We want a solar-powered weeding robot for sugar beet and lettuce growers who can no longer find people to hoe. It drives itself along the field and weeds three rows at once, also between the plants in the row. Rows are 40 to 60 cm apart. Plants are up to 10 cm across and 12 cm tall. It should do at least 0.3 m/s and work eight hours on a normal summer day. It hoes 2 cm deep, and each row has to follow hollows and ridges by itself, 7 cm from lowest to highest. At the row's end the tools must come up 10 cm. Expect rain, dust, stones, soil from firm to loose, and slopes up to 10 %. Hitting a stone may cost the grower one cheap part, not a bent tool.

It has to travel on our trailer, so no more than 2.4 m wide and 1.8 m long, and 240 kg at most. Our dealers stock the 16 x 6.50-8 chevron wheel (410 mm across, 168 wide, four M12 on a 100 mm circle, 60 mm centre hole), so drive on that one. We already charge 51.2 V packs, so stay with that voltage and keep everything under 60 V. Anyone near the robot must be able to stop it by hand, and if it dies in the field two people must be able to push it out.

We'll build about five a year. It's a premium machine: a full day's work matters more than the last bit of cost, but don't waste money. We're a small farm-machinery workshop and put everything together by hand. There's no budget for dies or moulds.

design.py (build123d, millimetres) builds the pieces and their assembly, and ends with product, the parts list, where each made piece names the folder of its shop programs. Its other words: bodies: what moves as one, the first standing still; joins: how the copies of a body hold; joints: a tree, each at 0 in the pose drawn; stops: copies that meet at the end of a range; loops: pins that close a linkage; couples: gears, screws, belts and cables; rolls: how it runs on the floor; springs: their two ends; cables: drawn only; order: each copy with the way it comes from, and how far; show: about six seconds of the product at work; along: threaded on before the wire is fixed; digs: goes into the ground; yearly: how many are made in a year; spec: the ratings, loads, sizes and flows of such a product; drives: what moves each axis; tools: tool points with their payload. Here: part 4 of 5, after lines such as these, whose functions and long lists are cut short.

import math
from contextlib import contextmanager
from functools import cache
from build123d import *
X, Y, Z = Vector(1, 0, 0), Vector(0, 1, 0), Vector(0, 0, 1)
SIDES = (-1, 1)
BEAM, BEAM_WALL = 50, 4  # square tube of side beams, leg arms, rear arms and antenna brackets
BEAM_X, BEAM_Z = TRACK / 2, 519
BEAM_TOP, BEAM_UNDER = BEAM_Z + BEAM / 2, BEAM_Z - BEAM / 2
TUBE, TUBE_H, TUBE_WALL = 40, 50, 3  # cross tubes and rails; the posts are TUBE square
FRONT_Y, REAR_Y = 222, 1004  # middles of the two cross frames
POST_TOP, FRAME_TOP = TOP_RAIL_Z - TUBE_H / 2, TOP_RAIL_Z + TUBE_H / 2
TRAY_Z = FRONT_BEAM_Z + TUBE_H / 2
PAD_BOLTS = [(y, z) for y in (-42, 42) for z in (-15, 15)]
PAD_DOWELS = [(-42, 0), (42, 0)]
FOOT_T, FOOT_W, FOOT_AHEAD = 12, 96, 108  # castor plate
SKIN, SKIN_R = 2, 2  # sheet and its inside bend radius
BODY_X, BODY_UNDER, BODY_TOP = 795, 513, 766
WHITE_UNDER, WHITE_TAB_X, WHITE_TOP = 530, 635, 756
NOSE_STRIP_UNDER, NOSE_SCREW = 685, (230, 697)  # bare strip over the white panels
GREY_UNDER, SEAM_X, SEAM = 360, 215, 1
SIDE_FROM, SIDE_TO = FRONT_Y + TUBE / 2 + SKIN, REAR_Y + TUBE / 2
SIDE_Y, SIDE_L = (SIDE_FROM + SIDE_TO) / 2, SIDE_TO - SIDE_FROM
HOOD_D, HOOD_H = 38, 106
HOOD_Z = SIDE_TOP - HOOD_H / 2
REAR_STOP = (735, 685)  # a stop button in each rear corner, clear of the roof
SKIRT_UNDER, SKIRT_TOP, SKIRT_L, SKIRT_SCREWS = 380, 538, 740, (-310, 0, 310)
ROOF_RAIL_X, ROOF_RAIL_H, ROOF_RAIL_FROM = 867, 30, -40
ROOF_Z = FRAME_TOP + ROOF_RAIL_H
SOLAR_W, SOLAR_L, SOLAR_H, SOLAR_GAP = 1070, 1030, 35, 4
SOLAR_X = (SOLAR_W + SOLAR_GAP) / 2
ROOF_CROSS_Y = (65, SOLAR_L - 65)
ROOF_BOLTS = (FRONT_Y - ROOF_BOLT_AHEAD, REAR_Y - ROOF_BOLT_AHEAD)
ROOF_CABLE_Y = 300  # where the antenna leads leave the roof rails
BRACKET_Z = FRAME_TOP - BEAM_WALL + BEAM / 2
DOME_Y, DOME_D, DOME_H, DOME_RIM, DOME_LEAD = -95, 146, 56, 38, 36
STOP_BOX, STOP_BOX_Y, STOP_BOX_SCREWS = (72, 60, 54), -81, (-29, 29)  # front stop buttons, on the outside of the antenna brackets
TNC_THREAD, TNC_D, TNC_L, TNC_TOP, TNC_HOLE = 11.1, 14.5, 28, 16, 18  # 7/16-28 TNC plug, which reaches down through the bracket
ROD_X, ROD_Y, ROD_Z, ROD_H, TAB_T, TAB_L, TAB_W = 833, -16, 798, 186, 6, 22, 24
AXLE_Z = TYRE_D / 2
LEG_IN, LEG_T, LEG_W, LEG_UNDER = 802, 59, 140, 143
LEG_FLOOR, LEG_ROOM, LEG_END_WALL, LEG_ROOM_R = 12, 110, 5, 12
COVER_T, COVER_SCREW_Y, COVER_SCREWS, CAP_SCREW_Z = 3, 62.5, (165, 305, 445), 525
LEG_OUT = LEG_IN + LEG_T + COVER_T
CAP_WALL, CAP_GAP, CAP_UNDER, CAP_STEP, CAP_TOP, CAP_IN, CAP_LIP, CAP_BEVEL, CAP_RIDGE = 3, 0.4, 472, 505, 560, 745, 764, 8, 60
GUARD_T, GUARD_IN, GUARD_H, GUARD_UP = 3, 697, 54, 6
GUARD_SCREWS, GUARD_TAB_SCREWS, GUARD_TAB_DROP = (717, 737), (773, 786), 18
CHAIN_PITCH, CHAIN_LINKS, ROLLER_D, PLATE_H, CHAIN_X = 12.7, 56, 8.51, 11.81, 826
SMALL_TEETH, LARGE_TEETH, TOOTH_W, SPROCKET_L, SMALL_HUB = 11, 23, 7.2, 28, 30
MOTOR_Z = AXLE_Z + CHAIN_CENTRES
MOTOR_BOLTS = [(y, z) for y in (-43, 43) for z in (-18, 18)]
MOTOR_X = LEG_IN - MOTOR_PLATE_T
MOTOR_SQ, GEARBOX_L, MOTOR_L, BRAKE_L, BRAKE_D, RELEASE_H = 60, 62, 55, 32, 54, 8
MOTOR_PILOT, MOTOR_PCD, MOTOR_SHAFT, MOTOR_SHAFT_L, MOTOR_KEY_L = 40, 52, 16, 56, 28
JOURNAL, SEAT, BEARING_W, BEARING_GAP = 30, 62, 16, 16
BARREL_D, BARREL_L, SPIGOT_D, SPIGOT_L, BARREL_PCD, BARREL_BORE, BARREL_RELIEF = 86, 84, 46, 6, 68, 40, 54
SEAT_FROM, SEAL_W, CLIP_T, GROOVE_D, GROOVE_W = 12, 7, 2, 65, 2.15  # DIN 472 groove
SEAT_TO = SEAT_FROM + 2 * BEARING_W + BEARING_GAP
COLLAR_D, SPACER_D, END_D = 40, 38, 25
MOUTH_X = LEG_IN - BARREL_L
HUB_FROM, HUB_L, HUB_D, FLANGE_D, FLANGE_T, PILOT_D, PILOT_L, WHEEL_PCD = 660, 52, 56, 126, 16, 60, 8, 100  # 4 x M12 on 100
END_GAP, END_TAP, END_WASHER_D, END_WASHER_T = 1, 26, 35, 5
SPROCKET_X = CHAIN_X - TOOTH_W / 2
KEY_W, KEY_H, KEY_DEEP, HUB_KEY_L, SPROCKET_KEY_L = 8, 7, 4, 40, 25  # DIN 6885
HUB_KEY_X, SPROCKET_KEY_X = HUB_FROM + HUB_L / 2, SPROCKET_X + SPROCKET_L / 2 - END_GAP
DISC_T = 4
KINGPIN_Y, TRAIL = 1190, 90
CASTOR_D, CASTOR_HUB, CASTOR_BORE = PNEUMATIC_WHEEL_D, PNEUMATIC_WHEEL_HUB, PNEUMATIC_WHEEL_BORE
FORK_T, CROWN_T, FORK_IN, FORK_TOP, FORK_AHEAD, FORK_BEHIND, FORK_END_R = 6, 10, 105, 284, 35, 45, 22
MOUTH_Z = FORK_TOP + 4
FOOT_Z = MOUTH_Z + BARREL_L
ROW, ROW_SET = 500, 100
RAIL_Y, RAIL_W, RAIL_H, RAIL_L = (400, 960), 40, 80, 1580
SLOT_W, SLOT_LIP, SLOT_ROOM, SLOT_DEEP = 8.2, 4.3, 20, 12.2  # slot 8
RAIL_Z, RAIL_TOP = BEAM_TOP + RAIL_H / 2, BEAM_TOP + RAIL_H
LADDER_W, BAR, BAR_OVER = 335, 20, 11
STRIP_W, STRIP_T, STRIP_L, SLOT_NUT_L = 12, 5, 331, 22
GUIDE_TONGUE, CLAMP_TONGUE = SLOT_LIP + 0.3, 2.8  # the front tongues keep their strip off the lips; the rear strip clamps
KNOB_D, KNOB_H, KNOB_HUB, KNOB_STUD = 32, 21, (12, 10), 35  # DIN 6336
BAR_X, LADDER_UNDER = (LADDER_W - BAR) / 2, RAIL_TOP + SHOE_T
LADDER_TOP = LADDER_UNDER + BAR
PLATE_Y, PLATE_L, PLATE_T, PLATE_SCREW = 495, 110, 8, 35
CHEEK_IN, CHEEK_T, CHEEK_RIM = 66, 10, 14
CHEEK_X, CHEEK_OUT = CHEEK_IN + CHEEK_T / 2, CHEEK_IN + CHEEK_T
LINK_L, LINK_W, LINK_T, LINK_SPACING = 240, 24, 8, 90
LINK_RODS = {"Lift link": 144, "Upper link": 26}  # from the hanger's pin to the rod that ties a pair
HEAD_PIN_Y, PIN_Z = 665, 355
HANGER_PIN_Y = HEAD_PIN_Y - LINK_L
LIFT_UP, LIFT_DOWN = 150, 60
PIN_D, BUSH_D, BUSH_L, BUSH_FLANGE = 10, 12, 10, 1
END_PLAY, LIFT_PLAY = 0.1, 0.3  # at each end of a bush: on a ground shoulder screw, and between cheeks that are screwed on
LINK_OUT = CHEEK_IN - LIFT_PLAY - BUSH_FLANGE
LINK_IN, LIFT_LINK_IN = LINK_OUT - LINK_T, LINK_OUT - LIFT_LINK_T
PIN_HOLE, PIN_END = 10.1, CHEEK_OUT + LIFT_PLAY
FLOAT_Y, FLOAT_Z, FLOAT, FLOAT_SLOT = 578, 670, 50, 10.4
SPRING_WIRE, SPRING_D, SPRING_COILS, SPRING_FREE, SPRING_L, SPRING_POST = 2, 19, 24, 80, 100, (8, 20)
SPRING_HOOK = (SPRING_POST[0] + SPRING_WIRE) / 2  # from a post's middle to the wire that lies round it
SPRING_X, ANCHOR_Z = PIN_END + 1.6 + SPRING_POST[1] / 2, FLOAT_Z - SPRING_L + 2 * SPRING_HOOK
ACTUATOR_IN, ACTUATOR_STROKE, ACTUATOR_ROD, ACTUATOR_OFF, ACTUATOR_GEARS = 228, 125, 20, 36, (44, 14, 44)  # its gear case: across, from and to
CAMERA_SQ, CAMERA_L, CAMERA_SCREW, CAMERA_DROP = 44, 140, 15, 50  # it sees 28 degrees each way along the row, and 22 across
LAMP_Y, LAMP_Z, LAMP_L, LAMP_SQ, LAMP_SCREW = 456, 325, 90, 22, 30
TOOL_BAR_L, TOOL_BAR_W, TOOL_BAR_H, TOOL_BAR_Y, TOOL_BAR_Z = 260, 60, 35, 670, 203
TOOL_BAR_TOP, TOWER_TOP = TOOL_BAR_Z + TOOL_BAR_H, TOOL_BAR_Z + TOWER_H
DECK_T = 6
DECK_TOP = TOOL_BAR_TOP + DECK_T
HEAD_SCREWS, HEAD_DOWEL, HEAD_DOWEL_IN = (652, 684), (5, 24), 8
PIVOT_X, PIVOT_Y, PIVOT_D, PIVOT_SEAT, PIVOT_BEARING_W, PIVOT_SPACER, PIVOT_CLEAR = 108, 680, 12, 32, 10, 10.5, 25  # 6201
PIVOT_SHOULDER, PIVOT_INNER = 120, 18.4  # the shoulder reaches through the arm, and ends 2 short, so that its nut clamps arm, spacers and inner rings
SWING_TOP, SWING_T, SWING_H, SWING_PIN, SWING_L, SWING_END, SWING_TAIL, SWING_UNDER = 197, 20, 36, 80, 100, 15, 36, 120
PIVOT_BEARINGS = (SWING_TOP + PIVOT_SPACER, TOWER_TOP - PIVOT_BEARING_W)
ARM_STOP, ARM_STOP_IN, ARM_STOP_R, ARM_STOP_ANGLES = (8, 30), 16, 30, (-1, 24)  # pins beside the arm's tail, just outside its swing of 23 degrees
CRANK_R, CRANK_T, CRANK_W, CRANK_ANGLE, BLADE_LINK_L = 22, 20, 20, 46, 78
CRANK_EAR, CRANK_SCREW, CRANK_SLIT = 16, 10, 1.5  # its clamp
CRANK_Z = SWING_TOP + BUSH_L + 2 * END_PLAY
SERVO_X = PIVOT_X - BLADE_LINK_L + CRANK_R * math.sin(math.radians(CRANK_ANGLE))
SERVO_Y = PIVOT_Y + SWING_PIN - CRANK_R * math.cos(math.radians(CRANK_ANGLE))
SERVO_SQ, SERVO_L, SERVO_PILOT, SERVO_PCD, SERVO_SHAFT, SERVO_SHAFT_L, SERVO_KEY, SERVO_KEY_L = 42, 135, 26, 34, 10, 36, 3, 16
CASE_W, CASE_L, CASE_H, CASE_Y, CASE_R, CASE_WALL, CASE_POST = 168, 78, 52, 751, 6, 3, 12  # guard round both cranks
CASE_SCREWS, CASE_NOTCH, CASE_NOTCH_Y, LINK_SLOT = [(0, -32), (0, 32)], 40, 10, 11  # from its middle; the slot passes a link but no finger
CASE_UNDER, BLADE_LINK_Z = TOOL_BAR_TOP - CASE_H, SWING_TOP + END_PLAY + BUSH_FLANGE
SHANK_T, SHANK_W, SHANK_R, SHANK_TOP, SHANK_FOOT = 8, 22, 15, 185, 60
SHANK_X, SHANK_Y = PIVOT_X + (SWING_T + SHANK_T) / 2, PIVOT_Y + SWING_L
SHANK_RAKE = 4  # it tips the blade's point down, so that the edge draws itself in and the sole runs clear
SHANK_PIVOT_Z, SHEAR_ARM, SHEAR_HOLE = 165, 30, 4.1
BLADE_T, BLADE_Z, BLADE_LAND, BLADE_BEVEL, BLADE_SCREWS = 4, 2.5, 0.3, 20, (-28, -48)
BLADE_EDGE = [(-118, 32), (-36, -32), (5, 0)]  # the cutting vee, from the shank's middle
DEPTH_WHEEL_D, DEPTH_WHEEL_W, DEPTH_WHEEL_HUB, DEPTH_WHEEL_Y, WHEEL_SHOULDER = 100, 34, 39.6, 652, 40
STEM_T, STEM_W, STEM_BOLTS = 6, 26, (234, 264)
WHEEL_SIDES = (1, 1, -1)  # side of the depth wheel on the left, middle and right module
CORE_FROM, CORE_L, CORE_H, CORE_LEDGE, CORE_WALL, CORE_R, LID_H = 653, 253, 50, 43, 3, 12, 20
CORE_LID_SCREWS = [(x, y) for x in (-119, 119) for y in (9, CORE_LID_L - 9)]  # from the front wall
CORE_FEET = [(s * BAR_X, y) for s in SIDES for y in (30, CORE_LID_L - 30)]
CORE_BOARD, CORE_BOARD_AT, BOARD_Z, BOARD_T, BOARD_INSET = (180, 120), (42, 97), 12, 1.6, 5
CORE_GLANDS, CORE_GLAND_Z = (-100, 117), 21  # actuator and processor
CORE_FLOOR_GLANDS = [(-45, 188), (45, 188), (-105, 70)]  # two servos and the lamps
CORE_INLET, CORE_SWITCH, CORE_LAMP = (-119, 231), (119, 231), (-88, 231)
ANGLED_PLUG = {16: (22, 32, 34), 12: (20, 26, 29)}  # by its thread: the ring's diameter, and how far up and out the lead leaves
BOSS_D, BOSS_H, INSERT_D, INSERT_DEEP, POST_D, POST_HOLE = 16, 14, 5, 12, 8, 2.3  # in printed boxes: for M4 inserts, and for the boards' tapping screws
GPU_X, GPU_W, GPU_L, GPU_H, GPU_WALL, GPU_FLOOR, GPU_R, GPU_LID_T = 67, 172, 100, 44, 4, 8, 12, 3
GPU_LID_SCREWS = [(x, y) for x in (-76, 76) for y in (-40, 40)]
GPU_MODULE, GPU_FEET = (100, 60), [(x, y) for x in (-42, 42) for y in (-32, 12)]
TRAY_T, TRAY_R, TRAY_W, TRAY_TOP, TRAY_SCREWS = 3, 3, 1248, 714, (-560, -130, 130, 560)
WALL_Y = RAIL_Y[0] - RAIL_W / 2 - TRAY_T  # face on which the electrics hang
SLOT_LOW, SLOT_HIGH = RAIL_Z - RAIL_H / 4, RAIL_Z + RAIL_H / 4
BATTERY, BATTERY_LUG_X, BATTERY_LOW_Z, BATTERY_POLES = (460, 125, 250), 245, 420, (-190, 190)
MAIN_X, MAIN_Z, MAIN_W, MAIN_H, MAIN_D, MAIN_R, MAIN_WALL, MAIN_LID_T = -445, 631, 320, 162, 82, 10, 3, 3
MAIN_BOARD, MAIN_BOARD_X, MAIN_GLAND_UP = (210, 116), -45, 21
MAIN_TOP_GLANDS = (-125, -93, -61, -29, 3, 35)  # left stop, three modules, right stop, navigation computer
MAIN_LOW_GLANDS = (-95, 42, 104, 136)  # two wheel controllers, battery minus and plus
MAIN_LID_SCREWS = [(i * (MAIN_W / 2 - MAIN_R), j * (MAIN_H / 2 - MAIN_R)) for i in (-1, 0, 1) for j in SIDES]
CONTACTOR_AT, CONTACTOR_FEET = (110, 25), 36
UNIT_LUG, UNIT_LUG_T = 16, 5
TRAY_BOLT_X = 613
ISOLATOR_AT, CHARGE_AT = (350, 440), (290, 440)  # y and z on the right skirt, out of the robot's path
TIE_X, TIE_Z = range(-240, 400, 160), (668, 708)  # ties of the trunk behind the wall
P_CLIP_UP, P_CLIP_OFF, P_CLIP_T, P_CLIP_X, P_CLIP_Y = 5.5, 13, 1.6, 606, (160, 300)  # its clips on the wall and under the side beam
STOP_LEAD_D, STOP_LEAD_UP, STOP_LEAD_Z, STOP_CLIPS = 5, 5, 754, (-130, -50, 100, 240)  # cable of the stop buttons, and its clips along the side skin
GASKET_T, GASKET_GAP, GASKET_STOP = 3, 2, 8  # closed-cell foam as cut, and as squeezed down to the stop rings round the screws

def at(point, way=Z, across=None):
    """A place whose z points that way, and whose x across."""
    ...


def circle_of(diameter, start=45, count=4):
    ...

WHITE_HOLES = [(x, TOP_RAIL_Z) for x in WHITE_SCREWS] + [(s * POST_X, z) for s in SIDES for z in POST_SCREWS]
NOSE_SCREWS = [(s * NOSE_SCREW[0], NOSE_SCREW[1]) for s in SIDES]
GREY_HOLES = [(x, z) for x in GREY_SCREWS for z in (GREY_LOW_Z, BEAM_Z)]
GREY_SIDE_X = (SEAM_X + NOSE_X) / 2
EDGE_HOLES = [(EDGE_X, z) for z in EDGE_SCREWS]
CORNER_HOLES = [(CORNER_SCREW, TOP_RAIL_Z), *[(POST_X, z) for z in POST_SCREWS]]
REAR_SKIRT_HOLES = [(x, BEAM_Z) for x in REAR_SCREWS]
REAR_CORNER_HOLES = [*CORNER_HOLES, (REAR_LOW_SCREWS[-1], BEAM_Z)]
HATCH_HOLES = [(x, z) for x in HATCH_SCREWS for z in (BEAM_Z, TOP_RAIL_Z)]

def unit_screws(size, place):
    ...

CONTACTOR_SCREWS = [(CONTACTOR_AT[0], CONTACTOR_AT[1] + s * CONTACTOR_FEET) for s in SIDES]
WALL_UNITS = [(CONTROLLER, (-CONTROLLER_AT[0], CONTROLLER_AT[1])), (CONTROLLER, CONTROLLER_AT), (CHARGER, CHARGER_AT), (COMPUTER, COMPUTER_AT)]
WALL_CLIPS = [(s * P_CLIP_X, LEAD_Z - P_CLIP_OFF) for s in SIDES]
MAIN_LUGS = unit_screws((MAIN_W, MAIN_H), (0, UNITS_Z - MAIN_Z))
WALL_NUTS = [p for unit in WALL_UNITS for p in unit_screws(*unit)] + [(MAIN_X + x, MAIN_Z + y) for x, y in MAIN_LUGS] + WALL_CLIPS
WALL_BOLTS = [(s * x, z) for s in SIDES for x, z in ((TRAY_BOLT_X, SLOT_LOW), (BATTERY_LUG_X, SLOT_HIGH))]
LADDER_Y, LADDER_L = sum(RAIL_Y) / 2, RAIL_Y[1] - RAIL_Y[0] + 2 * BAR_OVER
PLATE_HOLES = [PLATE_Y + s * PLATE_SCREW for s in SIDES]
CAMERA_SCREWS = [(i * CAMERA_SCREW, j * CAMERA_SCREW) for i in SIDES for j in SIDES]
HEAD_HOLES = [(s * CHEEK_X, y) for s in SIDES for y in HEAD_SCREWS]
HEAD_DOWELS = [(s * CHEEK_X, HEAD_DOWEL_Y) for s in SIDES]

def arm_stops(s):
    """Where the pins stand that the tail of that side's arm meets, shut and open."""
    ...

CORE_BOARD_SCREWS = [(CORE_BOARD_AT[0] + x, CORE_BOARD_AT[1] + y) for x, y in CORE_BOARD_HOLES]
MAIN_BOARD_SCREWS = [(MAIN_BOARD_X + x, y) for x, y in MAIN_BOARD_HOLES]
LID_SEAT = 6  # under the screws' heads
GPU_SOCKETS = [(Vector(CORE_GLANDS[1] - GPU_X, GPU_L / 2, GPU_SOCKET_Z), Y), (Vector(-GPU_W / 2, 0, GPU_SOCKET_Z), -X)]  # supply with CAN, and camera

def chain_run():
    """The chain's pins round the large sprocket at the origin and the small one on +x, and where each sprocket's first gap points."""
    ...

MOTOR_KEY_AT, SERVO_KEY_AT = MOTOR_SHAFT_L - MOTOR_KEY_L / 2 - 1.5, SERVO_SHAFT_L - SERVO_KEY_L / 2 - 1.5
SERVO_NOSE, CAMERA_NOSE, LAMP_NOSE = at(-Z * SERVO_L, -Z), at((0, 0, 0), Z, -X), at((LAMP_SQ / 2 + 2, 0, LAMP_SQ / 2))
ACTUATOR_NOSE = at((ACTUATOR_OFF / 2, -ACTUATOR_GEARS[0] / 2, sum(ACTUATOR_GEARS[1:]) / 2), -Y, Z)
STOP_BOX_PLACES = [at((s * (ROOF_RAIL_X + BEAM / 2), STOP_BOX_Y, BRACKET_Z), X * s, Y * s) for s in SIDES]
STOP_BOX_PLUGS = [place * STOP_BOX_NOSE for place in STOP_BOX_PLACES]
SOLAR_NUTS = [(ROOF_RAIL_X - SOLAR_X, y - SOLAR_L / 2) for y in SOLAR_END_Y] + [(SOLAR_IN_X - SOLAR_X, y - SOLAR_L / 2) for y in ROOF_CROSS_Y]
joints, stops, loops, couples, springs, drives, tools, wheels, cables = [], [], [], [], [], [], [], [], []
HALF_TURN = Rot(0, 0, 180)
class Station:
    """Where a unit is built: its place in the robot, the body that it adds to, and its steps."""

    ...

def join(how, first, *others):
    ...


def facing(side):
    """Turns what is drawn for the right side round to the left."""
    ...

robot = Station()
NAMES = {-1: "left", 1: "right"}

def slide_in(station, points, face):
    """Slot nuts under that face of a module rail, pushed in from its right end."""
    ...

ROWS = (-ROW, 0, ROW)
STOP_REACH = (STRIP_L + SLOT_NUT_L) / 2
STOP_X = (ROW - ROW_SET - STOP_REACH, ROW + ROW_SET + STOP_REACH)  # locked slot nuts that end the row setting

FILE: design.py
def build_rails():
    robot.put("Equipment tray", [(0, WALL_Y, TRAY_Z + TRAY_T)], path=[Y * 100, Z * 420])
    rails = robot.put("Module rail", [(0, y, RAIL_Z) for y in RAIL_Y], Z, 260)
    slide_in(robot, [(s * BEAM_X, y, BEAM_TOP) for s in SIDES for y in RAIL_Y], -Z)
    robot.fasten("Cap screw M8x14", [(s * BEAM_X, y, BEAM_TOP - BEAM_WALL) for s in SIDES for y in RAIL_Y], -Z, 65)
    slide_in(robot, [(x, RAIL_Y[0] - RAIL_W / 2, z) for x, z in WALL_BOLTS], -Y)
    ends = sorted(s * x for s in SIDES for x in STOP_X)
    end_nuts = slide_in(robot, [(ends[0], RAIL_Y[1], RAIL_TOP)], Z)
    for k, row in enumerate(ROWS, 1):
        robot.on(f"module {k}").put("Clamp strip", [(row, y, RAIL_TOP - depth) for y, depth in zip(RAIL_Y, (GUIDE_TONGUE, SLOT_LIP))], X, (RAIL_L + STRIP_L) / 2 - row + 5)
        end_nuts += slide_in(robot, [(ends[k], RAIL_Y[1], RAIL_TOP)], Z)
    robot.fasten("Cap screw M8x10", [(x, RAIL_Y[1], RAIL_TOP) for x in ends], Z)
    return rails, end_nuts


def build_barrel(fixed, turning, shaft):
    """Bearings, circlip and seal round a shaft; the barrel's mouth lies on z = 0."""
    # The fitter presses the bearings into the barrel, sets circlip and seal, and then presses the shaft in; listed from the shaft outward
    shaft, = turning.put(shaft, [(0, 0, 0)])
    levels, outers = (SEAT_FROM, SEAT_TO - BEARING_W), []
    seal, = fixed.put("Shaft seal", [(0, 0, 0)], Z, 150)
    clip, = fixed.put("Bore circlip", [(0, 0, SEAT_FROM - CLIP_T)], Z, 150)
    for z in levels:
        inner, = turning.copies("Barrel bearing inner ring", (0, 0, z))
        outers += fixed.copies("Barrel bearing outer ring", (0, 0, z))
        fixed.step([inner, outers[-1]], Z, 150)
        join("press", shaft, inner)
        if z == levels[0]:
            turning.put("Bearing spacer", [(0, 0, z + BEARING_W)], Z, 150)
            fixed.put("Barrel spacer", [(0, 0, z + BEARING_W)], Z, 150)
    barrel, = fixed.put("Bearing barrel", [(0, 0, 0)], Z, 150)
    join("press", barrel, seal, *outers)
    join("snap", barrel, clip)
    return shaft


def end_screw(station, point, way):
    station.fasten("End washer", [point], way, 10)
    station.fasten("Cap screw M12x25", [Vector(point) + way * END_WASHER_T], way)

def build_leg(s, pad):
    name, side = NAMES[s], robot.on(shift=facing(s))
    side.joint(f"{name} wheel", f"{name} wheel", (BEAM_X, 0, AXLE_Z), X * s)
    side.joint(f"{name} gearmotor", f"{name} motor shaft", (CHAIN_X, 0, MOTOR_Z), X * s)
    large_turn, small_turn = chain_run()[1:]
    floor = LEG_IN + LEG_FLOOR
    dowels = side.put("Dowel", [at((LEG_IN + 9, y, BEAM_Z + z), X) for y, z in PAD_DOWELS], X, 25)
    join("press", pad, *dowels)
    with side.aside(f"{name} leg", X, 300) as bench:
        on_axle = at((MOUTH_X, 0, AXLE_Z), X, Z)
        on_motor = at((MOTOR_X, 0, MOTOR_Z), X, Z)
        axle = bench.on(f"{name} wheel", on_axle * Rot(0, 0, large_turn))
        build_barrel(bench.on(shift=on_axle), axle, "Drive axle")
        bench.put("Leg case", [(LEG_IN, 0, AXLE_Z)], X, 70)
        bench.fasten("Countersunk screw M8x25", [(floor, y, AXLE_Z + z) for y, z in circle_of(BARREL_PCD)], X, 80)
        shaft = bench.on(f"{name} motor shaft", on_motor * Rot(0, 0, small_turn))
        motor = [bench.copies(part, on_motor)[0] for part in ("Wheel gearbox", "Wheel motor", "Wheel brake and encoder", "Brake release")] + shaft.copies("Wheel motor shaft", (0, 0, 0))
        with bench.aside(f"{name} gearmotor", -X, 70) as unit:
            unit.step(motor)
            unit.put("Motor plate", [(MOTOR_X, 0, MOTOR_Z)], X, 65)
            unit.fasten("Countersunk screw M5x16", [(LEG_IN, y, MOTOR_Z + z) for y, z in circle_of(MOTOR_PCD)], X, 70)
            front, guard_z = -s * MOTOR_SQ / 2, MOTOR_Z + GUARD_UP
            unit.put("Motor guard", [(MOTOR_X, front - s * GUARD_T / 2, guard_z)], Y * -s, 40)
            unit.fasten("Button screw M6x10", [(x, front - s * GUARD_T, guard_z) for x in GUARD_SCREWS], Y * -s)
            unit.fasten("Button screw M4x8", [(x, front - s * GUARD_T, guard_z - GUARD_TAB_DROP) for x in GUARD_TAB_SCREWS], Y * -s)
        bench.fasten("Washer M8", [(floor, y, MOTOR_Z + z) for y, z in MOTOR_BOLTS], X, 55)
        bench.fasten("Cap screw M8x25", [(floor + 1.6, y, MOTOR_Z + z) for y, z in MOTOR_BOLTS], X, 75)
        key, = shaft.put("Motor key", [at((MOTOR_SHAFT / 2 - 3, 0, MOTOR_KEY_AT), X, Z)], X, 8)
        join("press", motor[-1], key)
        small, = shaft.put("Small sprocket", [(0, 0, CHAIN_X - MOTOR_X)], Z, 60)
        shaft.fasten("Set screw M5x6", [(MOTOR_SHAFT / 2 + 2 + 6, 0, CHAIN_X - MOTOR_X + SPROCKET_L / 2)], X)
        axle.put("Sprocket spacer", [(0, 0, SEAT_TO)], Z, 100)
        keys = axle.put("Sprocket key", [at((END_D / 2 - KEY_DEEP, 0, SPROCKET_KEY_X - MOUTH_X), X, Z)], X, 10)
        large, = axle.put("Large sprocket", [(0, 0, CHAIN_X - MOUTH_X)], Z, 60)
        end_screw(axle, (0, 0, SPROCKET_X + SPROCKET_L - MOUTH_X), Z)
        chain, = bench.put("Chain", [at((CHAIN_X, 0, AXLE_Z), X, Z)], in_place="wound")  # laid round open, and closed by its connecting link
        keys += axle.put("Hub key", [at((JOURNAL / 2 - KEY_DEEP, 0, HUB_KEY_X - MOUTH_X), X, Z)], X, 10)
        join("press", f"Drive axle-{(s + 3) // 2}", *keys)
        axle.put("Wheel hub", [(0, 0, HUB_FROM - MOUTH_X)], -Z, 70)
        end_screw(axle, (0, 0, HUB_FROM - MOUTH_X), -Z)
    side.fasten("Cap screw M10x25", [(floor, y, BEAM_Z + z) for y, z in PAD_BOLTS], X, 75)
    side.put("Leg cover", [(LEG_IN + LEG_T, 0, AXLE_Z)], X, 20)
    side.fasten("Button screw M4x12", [(LEG_OUT, k * COVER_SCREW_Y, z) for z in COVER_SCREWS for k in SIDES], X)
    side.put("Leg cap", [(LEG_IN, 0, CAP_UNDER)], Z, 100)
    side.fasten("Button screw M4x16", [(LEG_OUT + CAP_WALL, k * COVER_SCREW_Y, CAP_SCREW_Z) for k in SIDES], X)
    join("press", f"Leg cover-{(s + 3) // 2}", *side.fasten("Hub cap", [(LEG_OUT, 0, AXLE_Z)], X))
    axle = Station(axle.base, axle.body)
    tyre = robot.on(axle.body).copies("Drive tyre", at((s * BEAM_X, 0, AXLE_Z), X, Z))
    axle.step(axle.copies("Drive rim", (0, 0, BEAM_X - MOUTH_X)) + tyre, -Z, 170)
    axle.fasten("Hex bolt M12x20", [(*p, HUB_FROM + PILOT_L - DISC_T - MOUTH_X) for p in circle_of(WHEEL_PCD)], -Z, 50)
    couples.append({"follows": f"{name} gearmotor", "drive": f"{name} wheel", "between": [small, large], "belt": chain})
    # 0.64 N m x 80 x 0.8 = 41 N m from the gearbox, x 23/11 = 82 at the wheel after the chain's loss: 800 N from both, which is what the tyres grip.
    # 3000 rpm gives 18 rpm, or 0.385 m/s. The brake puts 56 N m on the gearbox, and the current limit 64.
    drives.append({"joint": f"{name} wheel", "by": [motor[0], motor[-1]], "rated": 82, "peak": 130, "speed": 107, "brake": True})
    wheels.append([f"{name} wheel", tyre[0]])


def build_castor(s):
    name, head = NAMES[s], robot.on(shift=Pos(s * BEAM_X, KINGPIN_Y, 0))
    hub = Vector(0, TRAIL, CASTOR_D / 2)
    fork = head.joint(f"{name} swivel", f"{name} fork", (0, 0, MOUTH_Z), Z, holds_by="load")
    wheel = fork.joint(f"{name} castor wheel", f"{name} castor wheel", hub, X)
    with head.aside(f"{name} castor head", -Z, 40) as bench:
        turning = bench.on(fork.body)
        build_barrel(bench.on(shift=Pos(Z * MOUTH_Z)), turning.on(shift=Pos(Z * MOUTH_Z)), "Kingpin")
        end_screw(turning, (0, 0, MOUTH_Z + SEAT_TO), Z)
        with turning.aside(f"{name} fork", -Z, 20) as jig:
            crown, = jig.put("Fork crown", [(0, 0, FORK_TOP)])
            join("weld", crown, *jig.put("Fork cheek", [(k * (FORK_IN + FORK_T) / 2, 0, FORK_TOP) for k in SIDES], -Z, 20))
        end_screw(turning, (0, 0, FORK_TOP - CROWN_T), -Z)
    head.fasten("Countersunk screw M8x25", [(*p, FOOT_Z + FOOT_T) for p in circle_of(BARREL_PCD)], Z)
    join("press", f"Castor plate-{(s + 3) // 2}", *head.fasten("Hub cap", [(0, 0, FOOT_Z + FOOT_T)], Z))
    on_hub = at(hub - X * CASTOR_HUB / 2, X)
    tyre, *rest = [wheel.copies(part, on_hub)[0] for part in ("Castor tyre", "Castor inner tube", "Castor rim")]
    head.step([tyre, *rest, *fork.copies("Castor bearings", on_hub)], Y, 260)  # only their inner rings stand still with the fork
    fork.put("Wheel spacer", [at(hub + X * k * CASTOR_HUB / 2, X * k) for k in SIDES], path=[-Z * 30])
    fork.fasten("Castor axle", [hub + X * s * (FORK_IN / 2 + FORK_T)], X * s, 145)
    fork.fasten("Lock nut M16", [hub - X * s * (FORK_IN / 2 + FORK_T)], X * -s, 30)
    wheels.append([f"{name} castor wheel", tyre])


def on_wall(x, z):
    """A place on the wall of the bay: x stays, y is up and z comes forward."""
    return at((x, WALL_Y, z), -Y)


def build_bay():
    """Fuses, main board, charger and computer are reached by the white panels, the wheel controllers by the grey ones."""
    floor, back = TRAY_Z + TRAY_T, WALL_Y + TRAY_T
    robot.fasten("Button screw M5x12", [(x, FRONT_Y, floor) for x in TRAY_SCREWS], Z)
    robot.fasten("Cap screw M8x14", [(s * TRAY_BOLT_X, WALL_Y, SLOT_LOW) for s in SIDES], -Y)
    robot.rivet_nuts("Equipment tray-1", [(x, WALL_Y, z) for x, z in WALL_NUTS], -Y)
    for piece, (size, place) in zip(("Wheel controller", "Wheel controller", "Solar charger", "Navigation computer"), WALL_UNITS):
        robot.put(piece, [on_wall(*place)], -Y, 20)
        robot.fasten("Button screw M5x16", [(x, WALL_Y - UNIT_LUG_T, z) for x, z in unit_screws(size, place)], -Y)
    main = robot.on(shift=on_wall(MAIN_X, MAIN_Z))
    with main.aside("main box", Y, 260) as bench:
        box, = bench.put("Main box", [(0, 0, 0)])
        bench.inserts(box, [(*p, MAIN_D) for p in MAIN_LID_SCREWS] + [(*p, BOSS_H) for p in CONTACTOR_SCREWS], Z)
        bench.gland(16, [(x, MAIN_H / 2, MAIN_GLAND_UP) for x in MAIN_TOP_GLANDS], Y, MAIN_WALL)
        bench.gland(16, [(x, -MAIN_H / 2, MAIN_GLAND_UP) for x in MAIN_LOW_GLANDS], -Y, MAIN_WALL)
        bench.put("Contactor", [(*CONTACTOR_AT, BOSS_H)], Z, 90)
        bench.fasten("Button screw M4x12", [(*p, BOSS_H + 3) for p in CONTACTOR_SCREWS], Z, 90)
        bench.put("Main board", [(MAIN_BOARD_X, 0, BOARD_Z)], Z, 90)
        bench.fasten("Tapping screw", [(*p, BOARD_Z + BOARD_T) for p in MAIN_BOARD_SCREWS], Z)
    main.fasten("Button screw M5x16", [(*p, UNIT_LUG_T) for p in MAIN_LUGS], Z)
    main.gasket("Main box gasket", MAIN_LID_SCREWS, MAIN_D)
    main.put("Main box lid", [(0, 0, MAIN_D + GASKET_GAP)], Z, 200)
    main.fasten("Button screw M4x12", [(*p, MAIN_D + GASKET_GAP + MAIN_LID_T) for p in MAIN_LID_SCREWS], Z)
    robot.put("Battery", [(0, WALL_Y, floor)], Z, 420)
    robot.fasten("Button screw M8x16", [(s * BATTERY_LUG_X, WALL_Y - 3, z) for s in SIDES for z in (BATTERY_LOW_Z, SLOT_HIGH)], -Y)
    robot.fasten("Lock nut M8", [(s * BATTERY_LUG_X, back, BATTERY_LOW_Z) for s in SIDES], Y)
    on_tray = [on_wall(*p) * HALF_TURN for p in WALL_CLIPS]
    on_beams = [at((s * BEAM_X, y, BEAM_UNDER), -Z, Y * s) for s in SIDES for y in P_CLIP_Y]
    for clips, way, travel in ((on_tray, -Y, 220), (on_beams, -Z, 20)):
        robot.put("Cable clip", clips, way, travel)
        robot.put("Button screw M5x12", [clip * Pos(Z * P_CLIP_T) for clip in clips], way, travel)
    join("linked", "Equipment tray-1", *robot.put("Cable tie", [(x, WALL_Y, sum(TIE_Z) / 2) for x in TIE_X], in_place="tied"))  # each goes through two holes and round the cables


def blade_points(s):
    """Pivot, servo shaft, and the link's pins on arm and crank, with the blade shut."""
    pivot, shaft = Vector(s * PIVOT_X, PIVOT_Y, SWING_TOP), Vector(s * SERVO_X, SERVO_Y, DECK_TOP)
    return pivot, shaft, pivot + Y * SWING_PIN, Vector(s * (PIVOT_X - BLADE_LINK_L), PIVOT_Y + SWING_PIN, CRANK_Z)


def build_servo(head, k, s):
    name, (_, shaft, _, crank_pin) = f"{NAMES[s]} blade {k}", blade_points(s)
    toward = (Vector(crank_pin.X, crank_pin.Y) - Vector(shaft.X, shaft.Y)).normalized()
    crank = head.joint(name, f"{name} crank", shaft, Z * -s, range=[0, 2 * CRANK_ANGLE])
    servo = head.copies("Blade servo", at(shaft, -Z)) + crank.copies("Blade servo shaft", at(shaft, -Z, toward))
    head.step(servo, Z, 50)
    head.fasten("Cap screw M4x12", [(shaft.X + u, shaft.Y + v, TOOL_BAR_TOP) for u, v in circle_of(SERVO_PCD)], -Z)
    join("press", servo[1], *crank.put("Servo key", [at(shaft - Z * SERVO_KEY_AT + toward * (SERVO_SHAFT / 2 - 1.8), toward, Z)], toward, 6))
    hub = at((shaft.X, shaft.Y, CRANK_Z + CRANK_T / 2), Z * -s, toward)  # turned over on one side, so that both clamp screws face the rear
    join("clamp", servo[1], *crank.put("Crank", [hub], -Z, 30))
    crank.on(shift=hub).fasten("Cap screw M4x20", [(-CRANK_SCREW, CRANK_W / 2, 0)], Y)
    # 0.32 N m x 10 x 0.9 at the crank; the drive's current limit is set to 4 N m, of which the clamp alone holds twice as much.
    drives.append({"joint": name, "by": servo, "rated": 2.9, "peak": 4, "speed": 1800})


def build_blade(head, k, s):
    """Link, swing arm, shank and blade on one side of a row; the crank opens the blade by 64."""
    name, (pivot, _, arm_pin, crank_pin) = f"{NAMES[s]} blade {k}", blade_points(s)
    crank = head.on(f"{name} crank")
    link = crank.joint(f"{name} link", f"{name} link", crank_pin, Z)
    arm = head.joint(f"{name} swing", f"{name} arm", pivot, Z * -s)
    loops.append({"between": [link.body, arm.body], "at": head.point(arm_pin + Z * BUSH_L / 2), "axis": [0, 0, 1]})
    arm.put("Pivot spacer", [pivot], -Z, 20)
    arm.put("Swing arm", [pivot], -Z, 20)
    arm.put("Pivot screw", [(pivot.X, pivot.Y, TOWER_TOP - PIVOT_SHOULDER)], Z, PIVOT_SHOULDER + 20)
    arm.fasten("Washer M10", [pivot - Z * SWING_H], -Z)
    arm.fasten("Lock nut M10", [pivot - Z * (SWING_H + 2)], -Z)
    with link.aside(f"{name} link", X * s, 120) as bench:
        bar, = bench.put("Blade link", [Pos(arm_pin.X - s * BLADE_LINK_L / 2, arm_pin.Y, BLADE_LINK_Z) * facing(s)])
        join("press", bar, *bench.fasten("Link bush", [(arm_pin.X, arm_pin.Y, BLADE_LINK_Z)], -Z), *bench.fasten("Link bush", [(crank_pin.X, crank_pin.Y, BLADE_LINK_Z + LINK_T)], Z))
    arm.put("Link screw", [arm_pin], Z, 26)
    crank.fasten("Link screw", [crank_pin], -Z, 26)
    shank = arm.on(shift=Pos(s * SHANK_X, SHANK_Y, SHANK_PIVOT_Z) * Rot(SHANK_RAKE, 0, 0))
    foot, face, shear = Z * (BLADE_Z - SHANK_PIVOT_Z), X * s * SHANK_T / 2, -Z * SHEAR_ARM
    shank.put("Shank", [Pos(foot + Z * BLADE_T) * facing(s)], X * s, 20)
    shank.fasten("Washer M10", [face], X * s)
    shank.fasten("Link screw", [-face], X * s, 26)
    shank.fasten("Shear bolt", [shear + face], X * s, 40)
    shank.fasten("Lock nut M4", [shear - face - X * s * SWING_T], X * -s)
    blade, = shank.put(f"{NAMES[s].title()} blade", [foot], Y, 90)
    shank.fasten("Countersunk screw M5x12", [foot + X * s * x for x in BLADE_SCREWS], -Z)  # changed with the head lifted
    tools.append({"on": blade, "at": shank.point(foot + (s * BLADE_EDGE[1][0], BLADE_EDGE[1][1], 0)), "payload_kg": 0})


def build_head(head, k, wheel_side):
    bar, = head.put("Tool bar", [(0, TOOL_BAR_Y, TOOL_BAR_Z)])
    for s in SIDES:
        arm = head.on(f"{NAMES[s]} blade {k} arm")
        for z, way in zip(PIVOT_BEARINGS, (-Z, Z)):
            seat = Vector(s * PIVOT_X, PIVOT_Y, z)
            outer, inner = head.step(head.copies("Pivot bearing outer ring", seat) + arm.copies("Pivot bearing inner ring", seat), way, 20)
            join("press", bar, outer)
            if z == PIVOT_BEARINGS[0]:
                arm.put("Pivot tube", [seat + Z * PIVOT_BEARING_W], Z, 70)
        join("press", bar, *head.put("Stop pin", [(*p, TOOL_BAR_Z + ARM_STOP_IN) for p in arm_stops(s)], -Z, 20))
    join("press", bar, *head.fasten("Cheek dowel", [(*p, DECK_TOP + HEAD_DOWEL_IN) for p in HEAD_DOWELS], Z))
    head.put("Servo deck", [(0, TOOL_BAR_Y, TOOL_BAR_TOP)], Z, 50)
    head.put("Head cheek", [(s * CHEEK_X, HEAD_PIN_Y, PIN_Z) for s in SIDES], Z, 50)
    head.fasten("Cap screw M6x55", [(*p, TOOL_BAR_Z) for p in HEAD_HOLES], -Z)
    for s in SIDES:
        build_servo(head, k, s)
    guard = head.on(shift=Pos(0, CASE_Y, CASE_UNDER))
    with guard.aside(f"crank case {k}", -Z, CASE_H + 5) as bench:
        case, = bench.put("Crank case", [(0, 0, 0)])
        for z, way in ((0, -Z), (CASE_H, Z)):
            bench.inserts(case, [(*p, z) for p in CASE_SCREWS], way)
    guard.fasten("Cap screw M4x16", [(*p, CASE_H + DECK_T) for p in CASE_SCREWS], Z)
    for s in SIDES:
        build_blade(head, k, s)
    guard.put("Crank case floor", [(0, 0, 0)], -Z, 20)
    guard.fasten("Button screw M4x12", [(*p, -CASE_WALL) for p in CASE_SCREWS], -Z)
    out = X * wheel_side
    axle = out * (TOOL_BAR_L / 2 + STEM_T) + Vector(0, DEPTH_WHEEL_Y, DEPTH_WHEEL_D / 2)
    head.put("Wheel stem", [Pos(axle - out * STEM_T) * facing(wheel_side)], out, 20)
    head.fasten("Washer", [(axle.X, axle.Y, z) for z in STEM_BOLTS], out)
    head.fasten("Hex bolt M6x20", [(axle.X + wheel_side * 1.6, axle.Y, z) for z in STEM_BOLTS], out)
    wheel = head.joint(f"depth wheel {k}", f"depth wheel {k}", axle + out * 20, X)
    tread, _ = wheel.unit(["Depth wheel tread", "Depth wheel centre"], at(axle + out * 20, X), out, 60)
    head.fasten("Depth wheel screw", [axle], out, 60)
    head.fasten("Nut M10", [axle - out * STEM_T], -out)
    wheels.append([f"depth wheel {k}", tread])


def build_links(links, piece, z, actuator=None):
    """A pair of links on their rod; the lower rod carries the actuator's eye."""
    inner = LIFT_LINK_IN if actuator else LINK_IN
    middle, rod = (Vector(0, HANGER_PIN_Y + y, z) for y in (LINK_L / 2, LINK_RODS[piece]))
    links.put("Link rod", [at(rod, X)])
    if actuator:
        actuator(rod)
    for s in SIDES:
        out = X * s
        bar, = links.put(piece, [at(middle + out * inner, out, Y)], out, 20)
        links.fasten("Countersunk screw M6x20", [rod + out * LINK_OUT], out)
        eyes = [middle + Y * end * LINK_L / 2 for end in SIDES]
        join("press", bar, *links.fasten("Link bush", [eye + out * LINK_OUT for eye in eyes], out))
        if actuator:
            join("press", bar, *links.fasten("Link bush", [eye + out * inner for eye in eyes], -out))


def lift_pins(station, points, end="Button screw M6x12"):
    names = station.put("Lift pin", [at(p, X) for p in points], X, 2 * PIN_END + 10)
    for s in SIDES:
        station.fasten("Pin washer", [p + X * s * PIN_END for p in points], X * s)
        station.fasten(end, [p + X * s * (PIN_END + 1.6) for p in points], X * s)
    return names


def build_power_core(module, k):
    """Its leads are wired in on the bench, and end in plugs; it is screwed on from below, and comes off unopened."""
    core = module.on(shift=Pos(0, CORE_FROM, LADDER_TOP))
    with core.aside(f"power core {k}", Z, 120) as bench:
        box, = bench.put("Power core box", [(0, 0, 0)])
        bench.inserts(box, [(*p, CORE_H) for p in CORE_LID_SCREWS], Z)
        bench.inserts(box, [(*p, 0) for p in CORE_FEET], -Z)
        bench.gland(12, [(x, 0, CORE_GLAND_Z) for x in CORE_GLANDS], -Y, CORE_WALL)
        bench.gland(12, [(*p, 0) for p in CORE_FLOOR_GLANDS], -Z, CORE_WALL)
        for piece, m, place in (("Inlet socket", 16, CORE_INLET), ("Pilot lamp", 12, CORE_LAMP)):
            bench.put(piece, [(*place, CORE_H)], Z, 20)
            bench.put(f"Gland nut M{m}", [at((*place, CORE_H - CORE_WALL), -Z)], path=[-Z * 16, -Y * 80, Z * 40])
        join("snap", box, *bench.put("Rocker switch", [at((*CORE_SWITCH, CORE_H), Z, Y)], Z, 20))
        bench.put("Core board", [(*CORE_BOARD_AT, BOARD_Z)], Z, 60)
        bench.fasten("Tapping screw", [(*p, BOARD_Z + BOARD_T) for p in CORE_BOARD_SCREWS], Z)
        bench.gasket("Power core gasket", CORE_LID_SCREWS, CORE_H)
        bench.put("Power core lid", [(0, 0, CORE_H + GASKET_GAP)], Z, 30)
        bench.fasten("Cap screw M4x16", [(*p, CORE_H + GASKET_GAP + LID_SEAT) for p in CORE_LID_SCREWS], Z, 30)
    core.fasten("Cap screw M4x30", [(*p, -BAR) for p in CORE_FEET], -Z)


def build_gpu_core(module, k):
    gpu = module.on(shift=GPU_PLACE)
    with gpu.aside(f"GPU core {k}", Z, 60) as bench:
        bench.put("GPU core box", [(0, 0, 0)])
        for point, way in GPU_SOCKETS:
            bench.fasten("Unit socket", [point], way)
            bench.fasten("Gland nut M12", [point - way * GPU_WALL], -way)
        bench.put("GPU module", [(0, 0, GPU_FLOOR)], Z, 60)
        bench.fasten("Cap screw M3x10", [(*p, GPU_FLOOR + 6) for p in GPU_FEET], Z, 50)
        bench.gasket("GPU core gasket", GPU_LID_SCREWS, GPU_H)
        bench.put("GPU core lid", [(0, 0, GPU_H + GASKET_GAP)], Z, 20)
        bench.fasten("Cap screw M4x12", [(*p, GPU_H + GASKET_GAP + GPU_LID_T) for p in GPU_LID_SCREWS], Z)
    gpu.fasten("Cap screw M4x16", [(*p, -PLATE_T) for p in GPU_LID_SCREWS], -Z)


def actuator_length(rise):
    """From pin to pin, with the head so far above its working height."""
    angle, arm = math.asin(rise / LINK_L), LINK_RODS["Lift link"]
    return math.hypot(HANGER_PIN_Y + arm * math.cos(angle) - FLOAT_Y, PIN_Z + arm * math.sin(angle) - FLOAT_Z)


ACTUATOR_TOP, ACTUATOR_EYE = Vector(0, FLOAT_Y, FLOAT_Z), Vector(0, HANGER_PIN_Y + LINK_RODS["Lift link"], PIN_Z)
PUSH = (ACTUATOR_EYE - ACTUATOR_TOP).normalized()
ACTUATOR_PLACE = at(ACTUATOR_TOP, PUSH, X)
LIFT_RANGE = [round(actuator_length(rise) - actuator_length(0), 1) for rise in (LIFT_UP, -LIFT_DOWN)]
CAMERA_PLACE, GPU_PLACE = Pos(0, PLATE_Y, LADDER_TOP - CAMERA_DROP), Pos(GPU_X, PLATE_Y, LADDER_TOP + PLATE_T)
LAMP_PLACES = [Pos(s * CHEEK_OUT, LAMP_Y, LAMP_Z) * facing(s) for s in SIDES]
# The places of a module's plugs
LAMP_PLUGS = [at((place * LAMP_NOSE).position) for place in LAMP_PLACES]
SERVO_PLUGS = [at((s * SERVO_X, SERVO_Y, DECK_TOP + SERVO_L)) for s in SIDES]
GPU_PLUGS = [GPU_PLACE * at(point, way, across) for (point, way), across in zip(GPU_SOCKETS, (-X, -Z))]


def build_module(k, rails, end_nuts):
    row = robot.on(shift=Pos(X * ROWS[k - 1]))
    reach = ROW_SET if ROWS[k - 1] else STOP_X[0] - STOP_REACH
    module = row.joint(f"row {k}", f"module {k}", (0, LADDER_Y, RAIL_TOP), X, "slide", range=[-reach, reach], holds_by=[f"Clamp strip-{2 * k}", rails[1]])
    stops.extend({"joint": f"row {k}", "at": s * reach, "between": [f"Clamp strip-{2 * k}", end_nuts[k - (s < 0)]]} for s in SIDES)
    pins, head_pins = ([Vector(0, y, PIN_Z + z) for z in (0, LINK_SPACING)] for y in (HANGER_PIN_Y, HEAD_PIN_Y))
    top, eye = ACTUATOR_TOP, ACTUATOR_EYE
    for piece, y in zip(("Guide shoe", "Clamp shoe"), RAIL_Y):
        module.put(piece, [(s * BAR_X, y, RAIL_TOP) for s in SIDES], Z, 20)
    with module.aside(f"module {k}", path=[Z * 2, Y * 11, Z * 820]) as bench:
        lower = bench.joint(f"lower links {k}", f"lower links {k}", pins[0], X)
        upper = bench.joint(f"upper links {k}", f"upper links {k}", pins[1], X)
        head = lower.joint(f"head {k}", f"head {k}", head_pins[0], X)
        pin = bench.joint(f"float {k}", f"float pin {k}", top, Z, "slide", range=[0, FLOAT], holds_by="load")
        case = pin.joint(f"actuator swing {k}", f"actuator {k}", top, X)
        rod = case.joint(f"lift {k}", f"actuator rod {k}", top + PUSH * ACTUATOR_IN * 0.8, PUSH, "slide", range=LIFT_RANGE, after={f"float {k}": 0})
        loops.append({"between": [upper.body, head.body], "at": bench.point(head_pins[1]), "axis": [1, 0, 0]})
        loops.append({"between": [rod.body, lower.body], "at": bench.point(eye), "axis": [1, 0, 0]})
        bench.put("Cross plate", [(0, PLATE_Y, LADDER_TOP)])
        bench.put("Ladder bar", [(s * BAR_X, LADDER_Y, LADDER_UNDER) for s in SIDES], -Z, 20)
        cheeks = bench.put("Hanger cheek", [Pos(X * s * CHEEK_X + pins[0]) for s in SIDES], Y, 160)
        bench.fasten("Countersunk screw M6x25", [(s * x, y, LADDER_TOP + PLATE_T) for s in SIDES for x in (BAR_X, CHEEK_X) for y in PLATE_HOLES], Z)
        with bench.on(shift=CAMERA_PLACE).aside(f"camera {k}", -Z, 20) as hung:
            hung.put("Camera", [(0, 0, 0)])
            hung.fasten("Standoff", [(*p, 0) for p in CAMERA_SCREWS], Z)
            hung.plugs(CAMERA_NOSE)
        bench.fasten("Countersunk screw M5x16", [(x, PLATE_Y + y, LADDER_TOP + PLATE_T) for x, y in CAMERA_SCREWS], Z)
        build_gpu_core(bench, k)
        for s, place in zip(SIDES, LAMP_PLACES):
            bench.put("Work lamp", [place], X * s, 20)
            bench.fasten("Cap screw M5x30", [(s * (CHEEK_OUT + LAMP_SQ), LAMP_Y + e * LAMP_SCREW, LAMP_Z) for e in SIDES], X * s)
        with upper.aside(f"upper links {k}", Y, 260) as pair:
            build_links(pair, "Upper link", pins[1].Z)
        with lower.aside(f"lower links {k}", Y, 260) as pair:

            def actuator(middle):
                unit = [pair.on(case.body).copies(part, ACTUATOR_PLACE)[0] for part in ("Lift actuator housing", "Lift actuator motor")]
                unit += pair.on(rod.body).copies("Lift actuator rod", at(eye, PUSH, X))
                with pair.aside(f"actuator {k}", X, 90) as bushed:
                    bushed.step(unit)
                    for s in SIDES:
                        for part, body, middle_of_eye in ((unit[0], case.body, top), (unit[2], rod.body, eye)):
                            join("press", part, *bushed.on(body).fasten("Link bush", [middle_of_eye + X * s * ACTUATOR_ROD / 2], X * s))
                for s in SIDES:
                    pair.put("Rod sleeve", [at(middle + X * s * LIFT_LINK_IN, X * -s)], X * s, 60)
                # At 0.6 of the links, 1000 N at 15 mm/s lifts 600 N at 25 mm/s. What holds it is its self-locking screw, not a brake
                drives.append({"joint": f"lift {k}", "by": [unit[0], unit[2]], "rated": 1000, "peak": 1200, "speed": 15, "brake": True})

            build_links(pair, "Lift link", pins[0].Z, actuator)
        lift_pins(bench, pins)
        pin.put("Float sleeve", [at(top + X * s * (CHEEK_IN - LIFT_PLAY), X * -s) for s in SIDES], Z, 80)
        slider, = lift_pins(pin, [top], "Spring post")
        stops.extend({"joint": f"float {k}", "at": end, "between": [slider, cheeks[1]]} for end in (0, FLOAT))
        for s in SIDES:
            anchor, low = Vector(s * CHEEK_OUT, FLOAT_Y, ANCHOR_Z), Vector(s * SPRING_X, FLOAT_Y, ANCHOR_Z - SPRING_HOOK)
            bench.fasten("Pin washer", [anchor], X * s)
            bench.fasten("Spring post", [anchor + X * s * 1.6], X * s)
            spring, = bench.put("Down spring", [at(low, Z, Y)], X * s, 30)
            springs.append({"copy": spring, "from": [bench.body, bench.point(low)], "to": [pin.body, bench.point(low + Z * SPRING_L)]})
        with head.aside(f"tool head {k}", Y, 200) as tool:
            build_head(tool, k, WHEEL_SIDES[k - 1])
        lift_pins(head, head_pins)
        build_power_core(bench, k)
        bench.plugs(*GPU_PLUGS, *LAMP_PLUGS)
        case.plugs(ACTUATOR_PLACE * ACTUATOR_NOSE)
        head.plugs(*SERVO_PLUGS)
    front, rear = ([Vector(s * BAR_X, y, LADDER_TOP) for s in SIDES] for y in RAIL_Y)
    module.fasten("Cap screw M6x35", front, Z)
    module.fasten("Washer", rear, Z)
    module.fasten("Row knob", [p + Z * 1.6 for p in rear], Z, KNOB_STUD + 2)
    module.put("Inlet plug", [(CORE_INLET[0], CORE_FROM + CORE_INLET[1], LADDER_TOP + CORE_H)], Z, 15)


def build_corners():
    back = FRONT_Y + TUBE / 2
    for s in SIDES:
        robot.put("Corner sheet", [Pos(s * BODY_X, back + SKIN * (s < 0), BODY_UNDER) * facing(s)], Y, 20)
        robot.fasten("Button screw M5x12", [(s * x, back + SKIN, z) for x, z in CORNER_HOLES], Y)


def stop_button(station, place):
    out = Plane(place).z_dir
    station.unit(["Stop button body", "Stop button head"], place, out, 30)
    station.fasten("Fixing ring", [place.position - out * SKIN], -out, 50)
    station.put("Stop button contacts", [place], -out, 50)


SKIRT_X = BEAM_X + BEAM / 2

def build_skins():
    front, back = FRONT_Y - TUBE / 2 - SKIN, REAR_Y + TUBE / 2
    skirt = at((SKIRT_X + SKIN, 0, BEAM_Z), Z, Y)
    robot.put("Side skirt", [Pos(Y * SIDE_Y) * HALF_TURN * skirt], -X, 20)
    with robot.aside("switch skirt", X, 70) as bench:
        bench.put("Switch skirt", [Pos(Y * SIDE_Y) * skirt])
        switch = at((SKIRT_X + SKIN, *ISOLATOR_AT), X)
        bench.unit(["Isolator body", "Isolator knob"], switch, X, 30)
        bench.fasten("Charging socket", [(SKIRT_X + SKIN, *CHARGE_AT)], X)
        bench.fasten("Fixing ring", [(SKIRT_X, *p) for p in (ISOLATOR_AT, CHARGE_AT)], -X)
        bench.put("Isolator contacts", [switch], -X, 20)
    for s in SIDES:
        side = robot.on(shift=Pos(Y * SIDE_Y) * facing(s))
        side.fasten("Button screw M5x12", [(SKIRT_X + SKIN, y, BEAM_Z) for y in SKIRT_SCREWS], X)
        with side.aside(f"{NAMES[s]} side", X, 120) as bench:
            skin, = bench.put("Side skin", [(BODY_X, 0, BODY_UNDER)])
            button = at((BODY_X + HOOD_D, 0, HOOD_Z), X)
            join("weld", skin, *bench.put("Side hood", [at(button.position, -X)], X, 20))  # stitch welds
            for end in SIDES:
                join("press", skin, *bench.fasten("Clinch nut", [(x, end * (SIDE_L / 2 - SKIN), z) for x, z in EDGE_HOLES], Y * -end, 5))  # the sheet flows into their undercut
            stop_button(bench, button)
            join("glue", skin, *bench.fasten("Stick-on clip", [(BODY_X - SKIN, s * y, STOP_LEAD_Z) for y in STOP_CLIPS], -X, 10))
        robot.fasten("Button screw M5x8", [(s * x, SIDE_FROM - SKIN, z) for x, z in EDGE_HOLES], -Y)
    robot.put("Rear skirt", [(0, back - TUBE - SKIN, BEAM_Z)], -Z, 220)
    robot.fasten("Button screw M5x12", [(x, back - TUBE - SKIN, z) for x, z in REAR_SKIRT_HOLES], -Y)
    for s in SIDES:
        with robot.aside(f"{NAMES[s]} rear corner", Y, 160) as bench:
            bench.put("Rear corner", [Pos(s * BODY_X, back + SKIN * (s < 0), BODY_UNDER) * facing(s)])
            stop_button(bench, at((s * REAR_STOP[0], back + SKIN, REAR_STOP[1]), Y))
        robot.fasten("Button screw M5x12", [(s * x, back + SKIN, z) for x, z in REAR_CORNER_HOLES], Y)
        robot.fasten("Button screw M5x8", [(s * x, back + SKIN, z) for x, z in EDGE_HOLES], Y)
    robot.put("Rear hatch", [(0, back, BODY_UNDER)], Y, 20)
    robot.fasten("Thumb screw", [(x, back + SKIN, z) for x, z in HATCH_HOLES], Y)
    robot.put("Middle panel", [(0, front, GREY_UNDER)], -Y, 20)
    robot.put("Outer panel", [(s * GREY_SIDE_X, front, GREY_UNDER) for s in SIDES], -Y, 20)
    robot.put("White panel", [(0, front, WHITE_UNDER)], -Y, 20)
    for s, (x, z) in zip(SIDES, NOSE_SCREWS):
        with robot.aside(f"{NAMES[s]} white panel", -Y, 20) as bench:
            panel, = bench.put("White side panel", [Pos(s * GREY_SIDE_X, front + SKIN * (s < 0), WHITE_UNDER) * facing(s)])
            join("press", panel, *bench.fasten("Clinch nut", [(x, front + SKIN, z)], Y, 5))
    robot.put("Nose strip", [(0, front - SKIN, NOSE_STRIP_UNDER)], -Y, 20)
    robot.fasten("Button screw M5x12", [(x, front - SKIN * (z > NOSE_STRIP_UNDER), z) for x, z in GREY_HOLES + WHITE_HOLES], -Y)
    robot.fasten("Button screw M5x8", [(x, front - SKIN, z) for x, z in NOSE_SCREWS], -Y)


def build_roof():
    """Four screws and the leads' plugs free it; battery and modules then lift out."""
    with robot.aside("roof", Z, 150) as roof:
        crosses = roof.put("Roof cross rail", [(0, y, FRAME_TOP) for y in ROOF_CROSS_Y])
        join("weld", crosses[0], *roof.put("Drip strip", [(0, ROOF_CROSS_Y[0] - TUBE / 2 + 6, FRAME_TOP)], -Z, 20))
        rails, brackets = [], []
        for s in SIDES:
            rails += roof.put("Roof rail", [(s * ROOF_RAIL_X, 0, FRAME_TOP)], X * s, 30)
            brackets += roof.put("Antenna bracket", [(s * ROOF_RAIL_X, DOME_Y, BRACKET_Z)], -Y, 60)
            join("weld", rails[-1], *crosses, brackets[-1])
        join("weld", brackets[1], *roof.put("Antenna tab", [(ROD_X, ROD_Y, ROD_Z)], -X, 20))
        for s, rail, bracket, place in zip(SIDES, rails, brackets, STOP_BOX_PLACES):
            roof.rivet_nuts(rail, [(s * ROOF_RAIL_X, y, FRAME_TOP) for y in ROOF_BOLTS], -Z, 8)
            middle = Pos(s * SOLAR_X, SOLAR_L / 2, ROOF_Z) * facing(s)
            glass, seal, frame, *rest = roof.unit(["Solar glass", "Solar edge seal", "Solar frame", "Solar cells", "Solar junction box"], middle, Z, 50)
            join("glue", glass, seal, *rest)  # as sold
            join("glue", seal, frame)
            roof.on(shift=middle).fasten("Cap screw M6x12", [(*p, -TUBE_WALL) for p in SOLAR_NUTS], -Z, 45)
            join("snap", rail, *roof.fasten("Grommet", [(s * (ROOF_RAIL_X - TUBE / 2), ROOF_CABLE_Y, FRAME_TOP + ROOF_RAIL_H / 2)], X * -s))
            join("glue", rail, *roof.fasten("Stick-on clip", [(s * (ROOF_RAIL_X - TUBE / 2), y, FRAME_TOP + ROOF_RAIL_H / 2) for y in (400, 560)], X * -s, 10))
            with roof.on(shift=Pos(s * ROOF_RAIL_X, DOME_Y, BRACKET_Z + BEAM / 2)).aside(f"{NAMES[s]} antenna", Z, 30) as bench:
                bench.put("Dome antenna", [(0, 0, 0)])
                bench.put("Antenna plug", [(0, DOME_LEAD, TNC_TOP)], -Z, 12)
            roof.fasten("Antenna screw", [(s * ROOF_RAIL_X, DOME_Y, BRACKET_Z + BEAM / 2 - BEAM_WALL)], -Z, 70)
            stop = roof.on(shift=place)
            stop.rivet_nuts(bracket, [(x, 0, 0) for x in STOP_BOX_SCREWS], Z)
            stop.step(stop.copies("Stop box", (0, 0, 0)) + stop.copies("Stop box head", (0, 0, STOP_BOX[2])), Z, 30)
            stop.fasten("Button screw M5x16", [(x, 0, UNIT_LUG_T) for x in STOP_BOX_SCREWS], Z, 70)
        roof.put("Rod antenna", [(ROD_X, ROD_Y, ROD_Z)], Z, 80)
        roof.fasten("Antenna nut", [(ROD_X, ROD_Y, ROD_Z - TAB_T)], -Z)
    robot.fasten("Cap screw M8x16", [(s * ROOF_RAIL_X, y, FRAME_TOP - TUBE_WALL) for s in SIDES for y in ROOF_BOLTS], -Z, 70)
    robot.plugs(*STOP_BOX_PLUGS)


# ================================================================ wiring
# Rails, all under 60 V
#   36 V, 10 A: the two solar panels in parallel (44 V open), through the isolator's second pole to the step-up charger, which the charging socket feeds too.
#   51.2 V, 45 A peak: battery, its 60 A pole fuse and the isolator, to the contactor and the main board. The charger's plus joins behind the isolator.
#     2.56 kWh gives 5 h of work in the dark, and 8 h by day.
#   51.2 V drives: precharged through 15 ohm, then fed by the contactor, with a fuse on the main board for each wheel controller and each module.
#     A diode returns what the motors brake to the battery, also while the contactor is open.
#   24 V, 1 A, main board: navigation computer, and the coils of contactor and precharge relay in series with all six stop buttons.
#   24 V, 5 A, each core board: lift actuator, lamps and GPU module.  3.3 V on each board: its processor and CAN transceiver.
# Drivers and inputs
#   Wheel motor (7 A peak), its brake and encoder: its wheel controller, by one hybrid cable under the side beam.
#   Wheel controllers, modules and navigation computer: supply and CAN from the main board, by one cable each; a module's ends in a plug.
#   Blade servos (4 A peak), each with drive and encoder inside: 51.2 V and CAN from the core board, by a hanging loop.
#   Lift actuator (3 A) with end switches and position sensor: H-bridge and analogue input of the core board.
#   Lamps: MOSFET of the core board.  Camera: GPU module, which has supply and CAN from the core board by one lead.
#   Stop buttons: their loop drops the contactor, so that all drives lose power and the spring brakes close; their second contacts tell the processor,
#     which halts the drives over CAN. It reads the drives' rail before each start, and refuses to run if the contactor has not opened.
#   Dome antennas and rod antenna: navigation computer, by coaxial leads, those of the domes inside the roof rails.
# The leads of wheel motors and wall units plug into them as sold, and are drawn ending on their cases
def run(station, d, *points):
    """A way through these points on one body, each corner bent to three and a half diameters."""
    points, way = [Vector(p) for p in points], []
    ways = [(b - a).normalized() for a, b in zip(points, points[1:])]
    way.append((points[0], ways[0]))
    for p, a, b in zip(points[1:], ways, ways[1:]):
        reach = 3.5 * d * math.tan(math.radians(a.get_angle(b) / 2))
        way += [(p - a * reach, a), (p + b * reach, b)]
    way.append((points[-1], ways[-1]))
    return [[station.body, station.point(p), station.way(w)] for k, (p, w) in enumerate(way) if not k or (p - way[k - 1][0]).length > 1]


def cable(d, *runs, finish="black rubber"):
    """Each run is a station and its points; between two bodies the cable hangs free."""
    cables.append({"d": d, "finish": finish, "through": [p for station, *points in runs for p in run(station, d, *points)]})


def lead(plug, further=0, m=12):
    """Where the lead leaves an angled plug, or so much further along it."""
    _, up, out = ANGLED_PLUG[m]
    return (plug * Pos(0, out + further, up)).position
